We supply vacuum grippers to a large appliance manufacturer, and our prices are renegotiated every year. Its lines need a set of sixteen suction cups, one for each position on our grippers, to handle anything from small trim to painted panels. Operators change worn cups on the line with ordinary hand tools. This is a cheap wear item, so the cost of each cup matters more than its looks.

The cups must not mark paint, and nothing hard may touch the work. Thin, light parts must not block the air. A cup left behind on a part stops the line, so the lip must let go before the fixing does. The fixings exist and can't change.

| Item | Target or limit |
|---|---|
| Volume | 20,000 sets a year |
| Vacuum at the cup | 80 kPa |
| Straight lift, safety factor 2 | 7 kg at the largest position, 3.5 kg or more at four others |
| Height differences taken up, same five | 12 mm |
| Smallest part | 25 g, clear spot 6 mm across |
| Largest clear spot | 80 mm across |
| Tray cells, one position | 1 kg; 25 mm deep, 32 mm across |
| Gripper face to work | at most 50 mm |
| Mass of the set | at most 200 g |
| Temperature | 0 to 50 °C |
| Five plain barbs: diameter × length | 1.75 × 11.8, 2.4 × 8.3, 5.6 × 10.3, 5.6 × 11.5, 13.1 × 22.5 mm |
| Seven headed nipples: shank / head / head thickness / whole length | 4.6/5.6/1.2/7.5, 5.2/6.5/1.5/11.5, 5.75/8/2.5/7, 6.9/10/2.5/8.5, 8.6/10/2/8, and two of 10.9/13.5/2/21 mm, one with its upper 13 mm at 13.8 |
| One clamped fitting | spigot 16 × 5 mm, hollow-screw head 22 × 5 mm, closing on 3 to 6 mm |
| Three studs | G1/4 × 12, G1/8 × 8 (ISO 228-1), M6 × 8 mm (ISO 261) |

## Design

### From kilograms to lip diameters

The heaviest lift sets the largest cup. With the safety factor, 7 kg needs 7 × 9.81 × 2 = 137 N. At 80 kPa that is 1,717 mm², a circle 47 mm across. A pulled lip draws inwards before it lets go. I count on 0.72 of its free diameter still being sealed, an estimate to be tested. That asks for a 65 mm lip, and I take 70 mm, which holds 160 N.

The same rule gives 85 N for a 51 mm lip, 31 N for 31 mm, 14 N for 20.5 mm and 0.66 N for 4.5 mm. The four other heavy positions get lips of 51, 51, 52.5 and 55 mm. The rest step down through 35, 31, 26, 23, 20.5, 19.5, 16, 14, 11.5 and 7 to 4.5 mm.

### Taking up 12 mm without a sliding stem

A flat cup seals well but has almost no travel. A flat cup on a sprung stem has travel, but adds a slide, a spring and a seal at each position, with their mass and cost. A bellows does the job in one piece: its wall is hinge and return spring together.

The number of folds follows from the height limit. With one and a half folds the 70 mm cup stands 41 mm high with its fitting. Another fold would add twice the height from waist to fold, 2 × (17 − 7.5) = 19 mm, and make it 60 mm against a limit of 50. So every cup has one outer fold above a waist and a flared lip.

The tray position needs reach instead. Its 26 mm cup has a long neck and stands 38 mm high. With its 9 mm stroke used up, the gripper is still 29 mm above the work, clear of a 25 mm deep cell.

### A wall that bends, springs back and spares the paint

The cups are soft vinyl of about 50 Shore A, which moulds like a thermoplastic elastomer (TPE) and is listed as one. Silicone would stand far more heat, but 50 °C doesn't ask for it, and both silicone and nitrile rubber must cure in the mould. TPE only has to cool. Plasticiser can migrate from soft vinyl and mark paint, so a non-migrating grade must be chosen and tried on the panels.

On most cups the returning wall is near 0.04 of the lip diameter: 0.9 mm at 20.5 mm, 2 mm at 51 mm and 3 mm at 70 mm. The smallest are relatively thicker, with 0.5 mm at the 4.5 mm lip, and so relatively stiffer. Fold and waist are rounded, with radii of 0.15 to 0.8 mm on the inside of each bend, so that bending isn't gathered in a sharp crease.

### Necks that hold longer than lips

The five plain barbs are 25 % larger than their bores, and the stretched neck grips and seals on them. A separate clamp would hold harder, but adds a piece to lose at each change.

On the seven headed nipples the bore is stretched 15 % over the shank. A recess in the roof of the bellows takes the head, and its floor is a ledge that the head hooks behind. On the 51 mm cups the recess is 13.5 mm across and 2 mm deep, below a 9.5 mm bore. I estimate 120 to 140 N for that neck against 85 N at the lip, still to be tested. One of the two has a 12 mm socket, 13 mm deep, for the stouter upper shank.

The 55 mm cup is clamped. Between its 16 mm socket and the 22 mm recess for the screw head lies a web 4.5 mm thick, within the 3 to 6 mm that the fitting closes on.

### Three threads in a soft neck

A thread moulded in soft TPE would strip. A push-on adapter would add a joint that can leak. A rigid plastic insert is cheap, but the G1/4 one has only 0.9 mm of wall between thread and anchor groove. I choose free-cutting brass, C360, turned from hexagon bar, with the cup moulded round it.

The G1/4 and G1/8 inserts have two grooves each against pulling out, and 2 mm of buried flats against turning. The worst pull is at 70 mm: 160 N on two groove flanks of 54 mm² each, or 1.5 N/mm² on the TPE. A primer on the shank bonds the two as well. The M6 insert has one groove and a knurled shank, though the knurl isn't in the model yet. The hexagons stand 3.5 to 4.5 mm out of the necks for a spanner.

### Keeping the air moving under thin work

Vacuum pulls the neck down towards light work. On most cups the neck, with the upper cone folded round it, is wider than the waist and stops there. On both 51 mm cups, the 52.5 and the 70 it can slip through. On a 51 mm cup it measures 18.5 + 2 × 2.3 = 23 mm against a 30 mm waist.

Those four have eight round bumps, 4.5 mm across and 3.5 mm high, close round the opening in the roof. On a 51 mm cup the gaps between them add up to 8 × 2.6 × 3.5 = 73 mm², about the area of the 9.5 mm bore.

The 31 mm cup has six radial cleats under its lip, with tips 2.4 mm above the lip plane. They steady the work and keep the vacuum spread.

### Sixteen moulds at 20,000 each

Each size runs 20,000 a year, which suits injection moulding in a mould of its own. Side splits form the outside of the waist, and a one-piece core forms the inside, with the lip's sealing face, so no parting line crosses that face. The melt enters at the neck, which keeps gate marks off the lip too.

The price is stripping. At 70 mm a core about 62 mm wide must pass a 33 mm waist, so the warm cup is blown off it with air at a stretch of almost 1.9.

Under each insert the opening in the TPE is wider than the hole in the brass. The core shuts on that ring of brass and keeps melt out of the thread.

### Fitting and changing

The three inserts are turned, tapped, degreased and primed, then set in their moulds. The set comes out as sixteen loose items made of nineteen pieces. Plain cups are to push on by hand, but a 10 mm head through a 6 mm bore has yet to be tried; the clamped one is held by its hollow screw, and threaded ones are tightened by the hexagon only, with 14, 16 and 18 mm spanners. Air comes through the fixing, so the set has no hoses, cables or bought parts.

### Check against the brief

- **Lift:** by lip area, 8.2 kg against 7, and at least 4.3 kg against 3.5. The sealed share of the lip, the neck grip and the brass anchors are to be tested.
- **12 mm of height difference:** strokes of 15 to 20 mm by the sections; to be tested.
- **Smallest part:** 34 g against 25 by lip area, and 4.8 mm across against 6. The size is met; the hold is to be tested.
- **Largest spot:** met, 70 mm against 80.
- **Tray cells:** 26 mm across against 32 and 29 mm of reach, with 1.1 kg by lip area. The free lip fits; its spread when pressed, reach and lift are to be tested.
- **Height:** met, 41 mm at most against 50.
- **Mass:** about 170 g by estimate against 200; to be weighed.
- **Studs:** met. The G1/4 and G1/8 threads run right through 16 and 14.5 mm, and the M6 has 9.5 mm of full thread, for studs of 12, 8 and 8 mm.
- **Nipples and clamped fitting:** bores, recesses and socket are cut to them; seal and grip are to be tested.
- **Nothing hard on the work:** at full stroke the nearest nipple end is 1.2 mm clear, on the smallest cup; to be tested with the strokes.
- **Lip lets go first, air stays open, no marks on paint, 0 to 50 °C:** to be tested.
- **Cost at 20,000 sets:** not costed; mould, cup and insert prices must be worked out before release.

The weak spots are known. The smallest cup is stiff, and at 60 kPa I expect it to close only about half its 2 mm. A smaller pull draws the lip in less, so I expect all cups then to hold about five sixths of their rating, not three quarters, which leaves the largest just under 7 kg, so the supply must keep to 80 kPa. The 35 mm cup's neck stops on its waist by a narrow margin, 21 mm against 20, so it needs a narrower waist or bumps before its mould is cut. Sideways I expect only half the straight hold; the load for such moves is still to be worked out.

design.py (build123d, millimetres) builds the pieces and their assembly, and ends with product, the parts list, where each made piece names the folder of its shop programs. Its other words: bodies: what moves as one, the first standing still; joins: how the copies of a body hold; joints: a tree, each at 0 in the pose drawn; loose: taken away before the rest moves; order: each copy with the way it comes from, and how far; show: about six seconds of the product at work; limbs: a latch, tab or flap that bends as part of its piece; yearly: how many are made in a year; spec: the ratings, loads, sizes and flows of such a product; tools: tool points with their payload.

FILE: design.py
"""Set of sixteen blue vinyl bellows suction cups with 1.5 folds, three of them on brass inserts."""

import math
from typing import NamedTuple

from build123d import *


class Cup(NamedTuple):
    """Sizes of one cup: diameters, and heights above the lip plane."""

    lip: float
    fold: float
    fold_z: float
    neck: float
    shoulder_z: float  # where the blend from the upper cone ends and the neck begins
    height: float
    edge: float  # radius round the top of the neck
    bore: float
    neck_length: float  # from the top down to the roof of the bellows
    roof: float  # flat round the bore
    waist: float  # inside
    waist_z: float
    wall: float  # returning wall
    cone_wall: float  # upper cone at the fold
    bend: float  # inside radius of fold and waist, and half that of the shoulder
    rim: float  # height of the lip's edge
    land: float  # flat on which the lip stands
    stroke: float  # until the folds close


class Ring(NamedTuple):
    """A round step or bead on a neck."""

    diameter: float
    height: float
    edge: float


class Recess(NamedTuple):
    """A counterbore from the roof. Its floor is the ledge that the head of a nipple or hollow screw bears on."""

    diameter: float
    depth: float


class Insert(NamedTuple):
    """Sizes of one brass insert: diameters, and depths below its top face."""

    flats: float
    crest: float  # the corners of the hexagon are turned down to it; 0 where they stay sharp
    edge: float  # radius round the top of a turned head; a sharp hexagon is chamfered
    proud: float  # how far it stands out of the vinyl
    hexagon: float  # its length; below it the insert is round
    shank: float
    length: float
    thread: float
    pitch: float
    tap_drill: float
    mouth: float  # of the countersink
    groove: float
    groove_width: float
    groove_depths: tuple  # to the upper flank of each groove


CUP_5 = Cup(lip=4.5, fold=4.8, fold_z=2.4, neck=3, shoulder_z=3.5, height=15, edge=0.25, bore=1.4, neck_length=11.8, roof=2.3,
            waist=2.1, waist_z=1.1, wall=0.5, cone_wall=0.5, bend=0.2, rim=0.5, land=0.3, stroke=2)
CUP_7 = Cup(lip=7, fold=7.5, fold_z=3, neck=4, shoulder_z=4.8, height=12.5, edge=0.3, bore=1.9, neck_length=8.3, roof=2.4,
            waist=3.2, waist_z=1.5, wall=0.7, cone_wall=0.7, bend=0.15, rim=0.6, land=0.3, stroke=2)
CUP_12 = Cup(lip=11.5, fold=11.5, fold_z=5.7, neck=8.5, shoulder_z=8, height=18, edge=0.6, bore=4.5, neck_length=10.3, roof=7,
             waist=6, waist_z=2.4, wall=0.7, cone_wall=0.7, bend=0.3, rim=0.6, land=0.4, stroke=5)
CUP_14 = Cup(lip=14, fold=13.5, fold_z=7, neck=8, shoulder_z=10.5, height=16.5, edge=0.8, bore=4, neck_length=7.5, roof=6.5,
             waist=7, waist_z=3.2, wall=0.8, cone_wall=0.9, bend=0.8, rim=0.6, land=0.5, stroke=5)
CUP_16 = Cup(lip=16, fold=17.5, fold_z=8, neck=9.5, shoulder_z=12.5, height=23, edge=0.6, bore=4.5, neck_length=11.5, roof=8.2,
             waist=8.5, waist_z=3.2, wall=0.8, cone_wall=0.8, bend=0.6, rim=0.6, land=0.5, stroke=8)
CUP_20 = Cup(lip=20.5, fold=20, fold_z=7, neck=9.5, shoulder_z=12.5, height=22, edge=0.7, bore=4.5, neck_length=11.5, roof=9,
             waist=10.5, waist_z=3.2, wall=0.9, cone_wall=1.1, bend=0.5, rim=0.8, land=0.5, stroke=6)
CUP_19 = Cup(lip=19.5, fold=19.5, fold_z=8.2, neck=14, shoulder_z=12, height=19.5, edge=1, bore=7.5, neck_length=8, roof=12,
             waist=11, waist_z=3.4, wall=0.9, cone_wall=0.9, bend=0.5, rim=0.7, land=0.5, stroke=8)
CUP_23 = Cup(lip=23, fold=25, fold_z=9, neck=15, shoulder_z=14.5, height=20.5, edge=2, bore=5, neck_length=7, roof=13,
             waist=12.5, waist_z=4, wall=1, cone_wall=1.1, bend=0.6, rim=0.9, land=0.5, stroke=8)
CUP_26 = Cup(lip=26, fold=22.5, fold_z=12.5, neck=16, shoulder_z=16.5, height=38, edge=0.6, bore=10.5, neck_length=22.5, roof=12.5,
             waist=13, waist_z=7, wall=1.2, cone_wall=1.3, bend=0.6, rim=0.9, land=1, stroke=9)
CUP_31 = Cup(lip=31, fold=30, fold_z=11, neck=13.5, shoulder_z=19.5, height=27.5, edge=0.5, bore=7, neck_length=13.5, roof=15.5,
             waist=14.5, waist_z=5.2, wall=1.2, cone_wall=2.3, bend=0.5, rim=1.4, land=0.3, stroke=6)
CUP_35 = Cup(lip=35, fold=35.5, fold_z=11.5, neck=18, shoulder_z=19, height=22, edge=1.5, bore=6, neck_length=5, roof=15.5,
             waist=20, waist_z=5, wall=1.4, cone_wall=1.5, bend=0.6, rim=1.3, land=0.7, stroke=12)  # short neck, 25.5 high with its crown
# Back row. Under an insert the vinyl opens wider than the thread, so that the core shuts on the brass
CUP_52 = Cup(lip=52.5, fold=50, fold_z=16, neck=25, shoulder_z=25.5, height=36, edge=1.8, bore=15, neck_length=14.5, roof=25,
             waist=30, waist_z=7.5, wall=2.1, cone_wall=2.4, bend=0.8, rim=1.8, land=0.8, stroke=16)
CUP_55 = Cup(lip=55, fold=55.5, fold_z=16, neck=32, shoulder_z=26, height=31, edge=1.5, bore=9.5, neck_length=8, roof=28,
             waist=31, waist_z=7.5, wall=2.2, cone_wall=2.5, bend=0.8, rim=1.9, land=0.8, stroke=15)
CUP_51_WIDE = Cup(lip=51, fold=48, fold_z=13.5, neck=18.5, shoulder_z=25, height=41, edge=0.8, bore=9.5, neck_length=21, roof=18.5,
                  waist=30, waist_z=6.5, wall=2, cone_wall=2.3, bend=0.7, rim=1.8, land=0.8, stroke=16)
CUP_51 = Cup(lip=51, fold=50, fold_z=14, neck=18.5, shoulder_z=25, height=41, edge=0.8, bore=9.5, neck_length=21, roof=18.5,
             waist=30, waist_z=6.5, wall=2, cone_wall=2.3, bend=0.7, rim=1.8, land=0.8, stroke=16)
CUP_70 = Cup(lip=70, fold=68, fold_z=17, neck=23, shoulder_z=31, height=37.5, edge=1.5, bore=11.5, neck_length=12, roof=27,
             waist=33, waist_z=7.5, wall=3, cone_wall=3, bend=0.8, rim=2.5, land=2, stroke=20)  # 41 high with its insert

CROWN_35 = Ring(diameter=14.5, height=3.5, edge=2)  # upper step, on top of the neck
CROWN_55 = Ring(diameter=27.5, height=6.5, edge=2)
COLLAR_31 = Ring(diameter=16, height=2.5, edge=0.6)  # bead round the insert, level with the top of the neck
COLLAR_70 = Ring(diameter=24.5, height=5, edge=1.5)
SOCKET_55, SOCKET_55_DEPTH, SOCKET_55_CHAMFER = 16, 5, 0.6  # takes the spigot of a separate fitting
SOCKET_51_WIDE, SOCKET_51_WIDE_DEPTH = 12, 13  # takes a stouter nipple, which steps down to the bore
RECESS_55 = Recess(diameter=22, depth=5)  # takes the head of its hollow screw
# Push-on cups go on the barb of an M5 nipple (sizes 5 and 7), or of an M5, M6, G1/8 or G1/4 one, which is as long as the bore.
# Sizes 5, 7, 12, 16 and 26 hold by their stretch on a barb 25 % larger than the bore. The others take a shank 15 % larger,
# with a square-backed head that fills the recess and hooks behind its ledge, so that the lip lets go before the neck does
RECESS_14, RECESS_20, RECESS_19 = Recess(diameter=5.6, depth=1.2), Recess(diameter=6.5, depth=1.5), Recess(diameter=10, depth=2)
RECESS_23, RECESS_35, RECESS_51 = Recess(diameter=8, depth=2.5), Recess(diameter=10, depth=2.5), Recess(diameter=13.5, depth=2)
LEAD_IN = 0.3  # chamfer at the mouth of a push-on bore
CLEATS, CLEAT_WIDTH, CLEAT_RADIUS, CLEAT_TIP_Z = 6, 2.5, 1.2, 2.4  # under the lip of the 31 mm cup
CLEAT_SETBACK = 0.1  # behind the waist
BUMPS, BUMP, BUMP_HEIGHT, BUMP_EDGE = 8, 4.5, 3.5, 2  # round stops under the roof, which keep the air way open when vacuum draws the neck down through the waist
BUMP_LAND = 0.3  # between the bumps and the opening in the roof: so close that its rim can't tip onto the work

# Female ports: G1/4 and G1/8 to ISO 228-1 for ISO 1179 studs (12 and 8 long), and M6 to ISO 261
# The end faces carry the studs' profile seals (16.5 and 11.9 across) or DIN 7603 rings (14 x 18, 10 x 13.5 and 6 x 10)
INSERT_LARGE = Insert(flats=18, crest=0, edge=0, proud=4.5, hexagon=6.5, shank=17.5, length=16, thread=13.16, pitch=1.337, tap_drill=11.8,
                      mouth=13.6, groove=15, groove_width=2, groove_depths=(7.5, 11.5))
INSERT_MEDIUM = Insert(flats=16, crest=17.5, edge=1.2, proud=3.5, hexagon=5.5, shank=15, length=14.5, thread=9.73, pitch=0.907, tap_drill=8.8,
                       mouth=10.6, groove=12.5, groove_width=2, groove_depths=(6.5, 10.5))
INSERT_SMALL = Insert(flats=14, crest=14.6, edge=2, proud=4.5, hexagon=4.5, shank=9.5, length=16, thread=6, pitch=1, tap_drill=5,
                      mouth=6.8, groove=7.5, groove_width=1.5, groove_depths=(13,))  # its shank is knurled against turning
SMALL_THREAD_DEPTH = 12  # to the tip of the tap; the thread is full for 9.5
HEX_CHAMFER = 30  # degrees from the end face
HEX_FACE = 0.98  # the round end face, on which the stud's washer seals, as a share of the flats
FOOT_CHAMFER = 0.3
DRILL_POINT = 118

# Where each cup stands, and how its hexagon is turned
AT_5, AT_7, AT_12, AT_14 = Pos(-110.5, -136.5), Pos(-99.5, -130), Pos(-85.5, -123), Pos(-70, -114)
AT_16, AT_20, AT_19, AT_23 = Pos(-50.5, -106.5), Pos(-27, -94), Pos(-4, -78), Pos(22.5, -61.5)
AT_26, AT_31, AT_35 = Pos(52, -38), Pos(90, -11.5) * Rot(Z=15), Pos(131.5, 25.5)
AT_52, AT_55, AT_51_WIDE = Pos(-101, -66) * Rot(Z=25), Pos(-49.5, -27.5), Pos(9, 20)
AT_51, AT_70 = Pos(65.5, 65.5), Pos(136.5, 122) * Rot(Z=-10)


def tangent(a, b):
    """Ends of the straight wall between two bends (r, z, radius); the radius is negative where the outline turns right."""
    slope = math.atan2(b[1] - a[1], b[0] - a[0]) - math.asin((b[2] - a[2]) / math.dist(a[:2], b[:2]))
    return [Vector(r + radius * math.sin(slope), z - radius * math.cos(slope)) for r, z, radius in (a, b)]


def half_section(*bends):
    """A half section in the XZ plane: straight walls that run round bends (r, z, radius); radius 0 is a corner."""
    walls = [tangent(a, b) for a, b in zip(bends, bends[1:] + bends[:1])]
    with BuildSketch(Plane.XZ) as section:
        with BuildLine():
            for bend, before, wall in zip(bends, walls[-1:] + walls, walls):
                if bend[2]:
                    TangentArc(before[1], wall[0], tangent=before[1] - before[0])
                Line(*wall)
        make_face()
    return section.sketch


def outer_bends(cup):
    """Waist, fold and shoulder as the outside has them."""
    outer = cup.bend + cup.wall
    waist = (cup.waist / 2 + outer, cup.waist_z, -cup.bend)
    fold = (cup.fold / 2 - outer, cup.fold_z, outer)
    shoulder = (cup.neck / 2 + 2 * cup.bend, cup.shoulder_z, -2 * cup.bend)
    return waist, fold, shoulder


def outside_section(cup):
    """Lip, waist, fold, upper cone and neck, solid to the axis."""
    top_edge = (cup.neck / 2 - cup.edge, cup.height - cup.edge, cup.edge)
    return half_section((0, 0, 0), (cup.lip / 2, 0, 0), (cup.lip / 2, cup.rim, 0), *outer_bends(cup), top_edge, (0, cup.height, 0))


def room_section(cup):
    """The room inside the bellows, from the lip up to the roof."""
    waist, fold, shoulder = outer_bends(cup)
    returning, cone = [(end - start).normalized() for start, end in (tangent(waist, fold), tangent(fold, shoulder))]
    crease = Vector(fold[:2]) - returning * (cup.cone_wall - cup.wall) / returning.cross(cone).Z
    roof_z = cup.height - cup.neck_length
    return half_section((0, 0, 0), (cup.lip / 2 - cup.land, 0, 0), (*waist[:2], -cup.bend - cup.wall),
                        (crease.X, crease.Y, cup.bend), (cup.roof / 2, roof_z, 0), (0, roof_z, 0))


def bellows(cup, supports=None):
    """The hollow body of a cup; supports are cleats or bumps that stand into its room."""
    with BuildPart() as room:
        revolve(room_section(cup), Axis.Z)
        if supports:
            add(supports, mode=Mode.SUBTRACT)
    with BuildPart() as body:
        revolve(outside_section(cup), Axis.Z)
        add(room.part, mode=Mode.SUBTRACT)
    return body.part


def cleats(cup):
    """Radial ribs with round undersides, from the waist out into the lip."""
    with BuildPart() as cleat:
        with BuildSketch(Plane.YZ.offset(cup.waist / 2 + CLEAT_SETBACK)):
            with Locations((0, CLEAT_TIP_Z)):
                RectangleRounded(CLEAT_WIDTH, cup.waist_z - CLEAT_TIP_Z, CLEAT_RADIUS, align=(Align.CENTER, Align.MIN))
        extrude(amount=(cup.lip - cup.waist) / 2)
    with BuildPart() as ring:
        with PolarLocations(0, CLEATS):
            add(cleat.part)
    return ring.part


def bumps(cup, opening):
    """A ring of round studs that hang round the opening in the roof."""
    with BuildPart() as bump:
        with BuildSketch(Plane.XY.offset(cup.height - cup.neck_length)):
            Circle(BUMP / 2)
        extrude(amount=BUMP_HEIGHT, both=True)
        fillet(bump.edges().sort_by(Axis.Z)[0], BUMP_EDGE)
    with BuildPart() as ring:
        with PolarLocations(opening / 2 + BUMP_LAND + BUMP / 2, BUMPS, start_angle=180 / BUMPS):
            add(bump.part)
    return ring.part


def crown(cup, ring):
    """The narrower step on top of a neck."""
    with BuildPart() as step:
        with BuildSketch(Plane.XY.offset(cup.height)):
            Circle(ring.diameter / 2)
        extrude(amount=ring.height)
        fillet(step.edges().sort_by(Axis.Z)[-1], ring.edge)
    return step.part


def collar(cup, ring, square_top=False):
    """The bead round the top of a neck; its top is square where the hexagon sits on it."""
    with BuildPart() as bead:
        with BuildSketch(Plane.XY.offset(cup.height)):
            Circle(ring.diameter / 2)
        extrude(amount=-ring.height)
        lower, upper = bead.edges().filter_by(GeomType.CIRCLE).sort_by(Axis.Z)
        fillet([lower] if square_top else [lower, upper], ring.edge)
    return bead.part


def counterbore(cup, recess):
    """The room that a recess takes out of the roof."""
    with BuildPart() as room:
        with BuildSketch(Plane.XY.offset(cup.height - cup.neck_length)):
            Circle(recess.diameter / 2)
        extrude(amount=recess.depth)
    return room.part


def neck_top(cup):
    """Where the origin of a cup with an insert lies: on top of its neck, which the brass holds while the vinyl shrinks."""
    return Pos(0, 0, cup.height)


def insert_seat(cup, insert):
    """Where the top face of an insert lies above the lip plane."""
    return Pos(0, 0, cup.height + insert.proud)


def turned_head(insert):
    """What the lathe leaves of the hexagon's corners: a crest with a rounded edge, or a chamfer."""
    with BuildPart() as head:
        with BuildSketch():
            Circle((insert.crest or 2 * insert.flats) / 2)
        extrude(amount=-insert.hexagon)
        if insert.crest:
            fillet(head.edges().sort_by(Axis.Z)[-1], insert.edge)
        else:
            face = HEX_FACE * insert.flats / 2
            with BuildSketch(Plane.XZ):
                Polygon((face, 0), (insert.flats, -(insert.flats - face) * math.tan(math.radians(HEX_CHAMFER))), (insert.flats, 0), align=None)
            revolve(axis=Axis.Z, mode=Mode.SUBTRACT)
    return head.part


def insert_outside(insert):
    """A hexagon head below z = 0, with a round shank and anchor grooves where it is buried."""
    with BuildPart() as blank:
        with BuildSketch():
            RegularPolygon(insert.flats / 2, 6, major_radius=False)
        extrude(amount=-insert.hexagon)
        add(turned_head(insert), mode=Mode.INTERSECT)
        with BuildSketch(Plane.XY.offset(-insert.hexagon)):
            Circle(insert.shank / 2)
        extrude(amount=insert.hexagon - insert.length)
        chamfer(blank.edges().sort_by(Axis.Z)[0], FOOT_CHAMFER)
        with BuildSketch(Plane.XZ):
            with Locations(*[(insert.groove / 2, -depth) for depth in insert.groove_depths]):
                Rectangle(insert.shank, insert.groove_width, align=(Align.MIN, Align.MAX))
        revolve(axis=Axis.Z, mode=Mode.SUBTRACT)
    return blank.part


def through_insert(insert):
    """Tapped right through, and countersunk at both ends."""
    with BuildPart() as fitting:
        add(insert_outside(insert))
        with Locations(Plane.XY, -Plane.XY.offset(-insert.length)):
            CounterSinkHole(insert.thread / 2, insert.mouth / 2, counter_sink_angle=90)
    return fitting.part


def mouth(cup):
    """Diameter of the lead-in at the top of a push-on bore."""
    return cup.bore + 2 * min(LEAD_IN, cup.bore / 10)


def push_on_cup(cup, recess=None, supports=None):
    """A cup whose bore is pushed over a barbed nipple."""
    with BuildPart() as body:
        add(bellows(cup, supports))
        if recess:
            add(counterbore(cup, recess), mode=Mode.SUBTRACT)
        with Locations((0, 0, cup.height)):
            CounterSinkHole(cup.bore / 2, mouth(cup) / 2, counter_sink_angle=90)
    return body.part


def insert_cup(cup, insert, supports, bead=None):
    """A cup that is moulded round an insert."""
    with BuildPart() as body:
        with Locations(neck_top(cup).inverse()):
            add(bellows(cup, supports))
            if bead:
                add(bead)
        with Locations((0, 0, insert.proud)):
            add(insert_outside(insert), mode=Mode.SUBTRACT)
            Hole(cup.bore / 2)
    return body.part


def make_cup_5():
    return push_on_cup(CUP_5)


def make_cup_7():
    return push_on_cup(CUP_7)


def make_cup_12():
    return push_on_cup(CUP_12)


def make_cup_14():
    return push_on_cup(CUP_14, RECESS_14)


def make_cup_16():
    return push_on_cup(CUP_16)


def make_cup_20():
    return push_on_cup(CUP_20, RECESS_20)


def make_cup_19():
    return push_on_cup(CUP_19, RECESS_19)


def make_cup_23():
    return push_on_cup(CUP_23, RECESS_23)


def make_cup_26():
    return push_on_cup(CUP_26)


def make_cup_31():
    return insert_cup(CUP_31, INSERT_SMALL, cleats(CUP_31), collar(CUP_31, COLLAR_31, square_top=True))


def make_cup_35():
    with BuildPart() as body:
        add(bellows(CUP_35))
        add(crown(CUP_35, CROWN_35))
        add(counterbore(CUP_35, RECESS_35), mode=Mode.SUBTRACT)
        with Locations((0, 0, CUP_35.height + CROWN_35.height)):
            CounterSinkHole(CUP_35.bore / 2, mouth(CUP_35) / 2, counter_sink_angle=90)
    return body.part


def make_cup_52():
    return insert_cup(CUP_52, INSERT_LARGE, bumps(CUP_52, CUP_52.bore))


def make_cup_55():
    with BuildPart() as body:
        add(bellows(CUP_55))
        add(crown(CUP_55, CROWN_55))
        with Locations((0, 0, CUP_55.height + CROWN_55.height)):
            CounterBoreHole(CUP_55.bore / 2, SOCKET_55 / 2, SOCKET_55_DEPTH)
        chamfer(body.edges().group_by(Axis.Z)[-1].sort_by(SortBy.RADIUS)[0], SOCKET_55_CHAMFER)
        add(counterbore(CUP_55, RECESS_55), mode=Mode.SUBTRACT)
    return body.part


def make_cup_51_wide():
    with BuildPart() as body:
        add(bellows(CUP_51_WIDE, bumps(CUP_51_WIDE, RECESS_51.diameter)))
        add(counterbore(CUP_51_WIDE, RECESS_51), mode=Mode.SUBTRACT)
        with Locations((0, 0, CUP_51_WIDE.height)):
            CounterBoreHole(CUP_51_WIDE.bore / 2, SOCKET_51_WIDE / 2, SOCKET_51_WIDE_DEPTH)
        chamfer(body.edges().group_by(Axis.Z)[-1].sort_by(SortBy.RADIUS)[0], LEAD_IN)
    return body.part


def make_cup_51():
    return push_on_cup(CUP_51, RECESS_51, bumps(CUP_51, RECESS_51.diameter))


def make_cup_70():
    return insert_cup(CUP_70, INSERT_MEDIUM, bumps(CUP_70, CUP_70.bore), collar(CUP_70, COLLAR_70))


def make_large_insert():
    return through_insert(INSERT_LARGE)


def make_medium_insert():
    return through_insert(INSERT_MEDIUM)


def make_small_insert():
    """Drilled through, and tapped from the port."""
    insert = INSERT_SMALL
    with BuildPart() as fitting:
        add(insert_outside(insert))
        Hole(insert.tap_drill / 2)
        CounterSinkHole(insert.thread / 2, insert.mouth / 2, SMALL_THREAD_DEPTH, counter_sink_angle=90)
    return fitting.part


if __name__ == "__main__":
    assembly = Compound(children=[
        AT_5 * make_cup_5(),  # Cup 5-1
        AT_7 * make_cup_7(),  # Cup 7-1
        AT_12 * make_cup_12(),  # Cup 12-1
        AT_14 * make_cup_14(),  # Cup 14-1
        AT_16 * make_cup_16(),  # Cup 16-1
        AT_20 * make_cup_20(),  # Cup 20-1
        AT_19 * make_cup_19(),  # Cup 19-1
        AT_23 * make_cup_23(),  # Cup 23-1
        AT_26 * make_cup_26(),  # Cup 26-1
        AT_31 * neck_top(CUP_31) * make_cup_31(),  # Cup 31-1
        AT_35 * make_cup_35(),  # Cup 35-1
        AT_52 * neck_top(CUP_52) * make_cup_52(),  # Cup 52-1
        AT_55 * make_cup_55(),  # Cup 55-1
        AT_51_WIDE * make_cup_51_wide(),  # Cup 51 wide-1
        AT_51 * make_cup_51(),  # Cup 51-1
        AT_70 * neck_top(CUP_70) * make_cup_70(),  # Cup 70-1
        AT_31 * insert_seat(CUP_31, INSERT_SMALL) * make_small_insert(),  # Small insert-1
        AT_52 * insert_seat(CUP_52, INSERT_LARGE) * make_large_insert(),  # Large insert-1
        AT_70 * insert_seat(CUP_70, INSERT_MEDIUM) * make_medium_insert(),  # Medium insert-1
    ])

ROYAL, AZURE, TEAL = "#0560c0", "#0569bb", "#056aa8"
CUPS = {
    "Cup 5": (CUP_5, AT_5, TEAL),
    "Cup 7": (CUP_7, AT_7, TEAL),
    "Cup 12": (CUP_12, AT_12, AZURE),
    "Cup 14": (CUP_14, AT_14, AZURE),
    "Cup 16": (CUP_16, AT_16, ROYAL),
    "Cup 20": (CUP_20, AT_20, AZURE),
    "Cup 19": (CUP_19, AT_19, TEAL),
    "Cup 23": (CUP_23, AT_23, ROYAL),
    "Cup 26": (CUP_26, AT_26, AZURE),
    "Cup 31": (CUP_31, AT_31, ROYAL),
    "Cup 35": (CUP_35, AT_35, TEAL),
    "Cup 52": (CUP_52, AT_52, AZURE),
    "Cup 55": (CUP_55, AT_55, ROYAL),
    "Cup 51 wide": (CUP_51_WIDE, AT_51_WIDE, ROYAL),
    "Cup 51": (CUP_51, AT_51, ROYAL),
    "Cup 70": (CUP_70, AT_70, AZURE),
}
INSERTS = {"Cup 31": ("Small insert-1", INSERT_SMALL), "Cup 52": ("Large insert-1", INSERT_LARGE), "Cup 70": ("Medium insert-1", INSERT_MEDIUM)}
FIRST, *OTHERS = CUPS
LIFT = 40
VACUUM = 80
SEALED = 0.722  # of the lip's diameter, to which a pull draws it in before it lets go: the 51 mm cup holds 85 N
SAFETY = 2


def inserts_of(name):
    return [INSERTS[name][0]] if name in INSERTS else []


# In a stroke the lip, the returning wall and the upper cone flatten, and the neck comes nearer the work by the whole stroke.
FLEX = 0.6  # degrees, for the whole travel of a ring
RINGS = {  # height of the lip's ring, which is how far the work is drawn up, and foot of the neck's ring
    "Cup 5": (0.8, 3.1), "Cup 7": (0.95, 3.9), "Cup 12": (1.3, 7.6), "Cup 14": (1.8, 8.8),
    "Cup 16": (1.8, 11.2), "Cup 20": (1.6, 10.2), "Cup 19": (1.9, 11.3), "Cup 23": (2.3, 12.6),
    "Cup 26": (4.1, 15), "Cup 31": (1.85, 13.95), "Cup 35": (2.7, 16.9), "Cup 52": (4.2, 23),
    "Cup 55": (4.1, 22.9), "Cup 51 wide": (3.5, 21), "Cup 51": (3.5, 21.2), "Cup 70": (3.7, 27.5)}
ROOFS = {"Cup 52": 12.6, "Cup 51 wide": 11.6, "Cup 51": 11.6, "Cup 70": 11.6}  # radius that holds neck and bumps
UNDER_BUMPS = 0.1


def flexes(name):
    """The lip's ring, the roof with its bumps, and the neck's ring, which carries the insert."""
    cup, place, _ = CUPS[name]
    x, y, _ = place.position
    rise, foot = RINGS[name]
    sink = cup.stroke - rise
    origin = cup.height if name in INSERTS else 0

    def limb(part, half, front, back, low, high, root_z, sinks):
        return {"name": f"{name} {part}", "of": f"{name}-1", "box": [[-half, front, low - origin], [half, back, high - origin]],
                "at": [x - sinks / math.radians(FLEX), y, root_z], "axis": [0, 1, 0], "range": [0, FLEX]}

    lip = limb("lip", cup.lip, -cup.lip, cup.lip, -cup.rim, rise, rise, -rise)
    neck = {**limb("neck", cup.lip, -cup.lip, cup.lip, foot, 2 * cup.height, foot, sink), "with": inserts_of(name)}
    if name not in ROOFS:
        return [lip, neck]
    long, short, tips = ROOFS[name], ROOFS[name] / math.sqrt(2), cup.height - cup.neck_length - BUMP_HEIGHT - UNDER_BUMPS
    cross = {"roof": (long, -short, short), "roof front": (short, -long, -short), "roof back": (short, short, long)}
    roof = [limb(part, *plan, tips, foot, foot, sink) for part, plan in cross.items()]
    return [lip, *roof, {**neck, "after": {part["name"]: FLEX for part in roof}}]


LIMBS = [limb for name in CUPS for limb in flexes(name)]


def hold(cup):
    """Newtons at which a straight pull tears the lip off the work."""
    return round(VACUUM / 1000 * math.pi / 4 * (SEALED * cup.lip) ** 2, 1)


def working_load(cup):
    """Kilograms in a straight lift."""
    return round(hold(cup) / SAFETY / 9.81, 2)


def pull(name):
    """The gripper pulls on the insert or the neck with all that the cup holds."""
    cup, place, _ = CUPS[name]
    x, y, _ = place.position
    return {"on": [*inserts_of(name), f"{name}-1"][0], "newtons": hold(cup), "way": [0, 0, 1], "at": [x, y, cup.height]}


def air_way(name):
    """From under the lip, through the bellows, up into the bore."""
    cup, place, _ = CUPS[name]
    x, y, _ = place.position
    clear = INSERTS[name][1].tap_drill if name in INSERTS else cup.bore
    return {"of": "air", "bar": -VACUUM / 100, "in": [x, y, cup.rim], "out": [x, y, cup.height - 1], "bore": clear}


def pressed(share):
    """The gripper presses all cups onto the work, or lets them spring back."""
    return {limb["name"]: share * FLEX for limb in LIMBS if not limb["name"].endswith("lip")}


def carried(names, share):
    """The vacuum draws the work up to the end of the stroke, and the gripper lifts the cups."""
    return {**{f"{name} lift": share * LIFT for name in names if name in OTHERS}, **{f"{name} lip": share * FLEX for name in names}}


product = {
    "name": "Blue vinyl bellows suction cups, set of sixteen",
    "yearly": 20000,
    "pieces": {
        **{name: {"folder": name.lower().replace(" ", "_"), "material": "TPE", "finish": f"{colour} translucent plastic"} for name, (_, _, colour) in CUPS.items()},
        "Large insert": {"folder": "large_insert", "material": "brass C360", "finish": "brass"},
        "Medium insert": {"folder": "medium_insert", "material": "brass C360", "finish": "brass"},
        "Small insert": {"folder": "small_insert", "material": "brass C360", "finish": "brass"},
    },
    "bodies": {name: [f"{name}-1", *inserts_of(name)] for name in CUPS},
    "joins": [[f"{name}-1", insert, "overmould"] for name, (insert, _) in INSERTS.items()],
    "joints": [{"name": f"{name} lift", "type": "slide", "on": FIRST, "moves": name, "at": list(CUPS[name][1].position), "axis": [0, 0, 1],
                "range": [0, LIFT], "loose": True} for name in OTHERS],
    "limbs": LIMBS,
    # A cup with an insert is injection moulded round it, so the two come out of the mould as one
    "order": [{"put": [f"{name}-1" for name in CUPS if name not in INSERTS]},
              *[{"put": [insert, f"{name}-1"], "from": [0, 0, 1], "travel": LIFT} for name, (insert, _) in INSERTS.items()]],
    "show": [{"move": move, "seconds": 1} for move in (
        pressed(1), *(carried(list(CUPS)[turn::2], share) for turn in (1, 0) for share in (1, 0)), pressed(0))],
    "tools": [{"on": f"{name}-1", "at": list(place.position), "payload_kg": working_load(cup)} for name, (cup, place, _) in CUPS.items()],
    "spec": {
        "grams": 170,
        "mates": [["Large insert-1", "G1/4"], ["Medium insert-1", "G1/8"], ["Small insert-1", "M6"]],
        "flows": [air_way(name) for name in CUPS],
        "loads": [pull(name) for name in CUPS],
    },
}
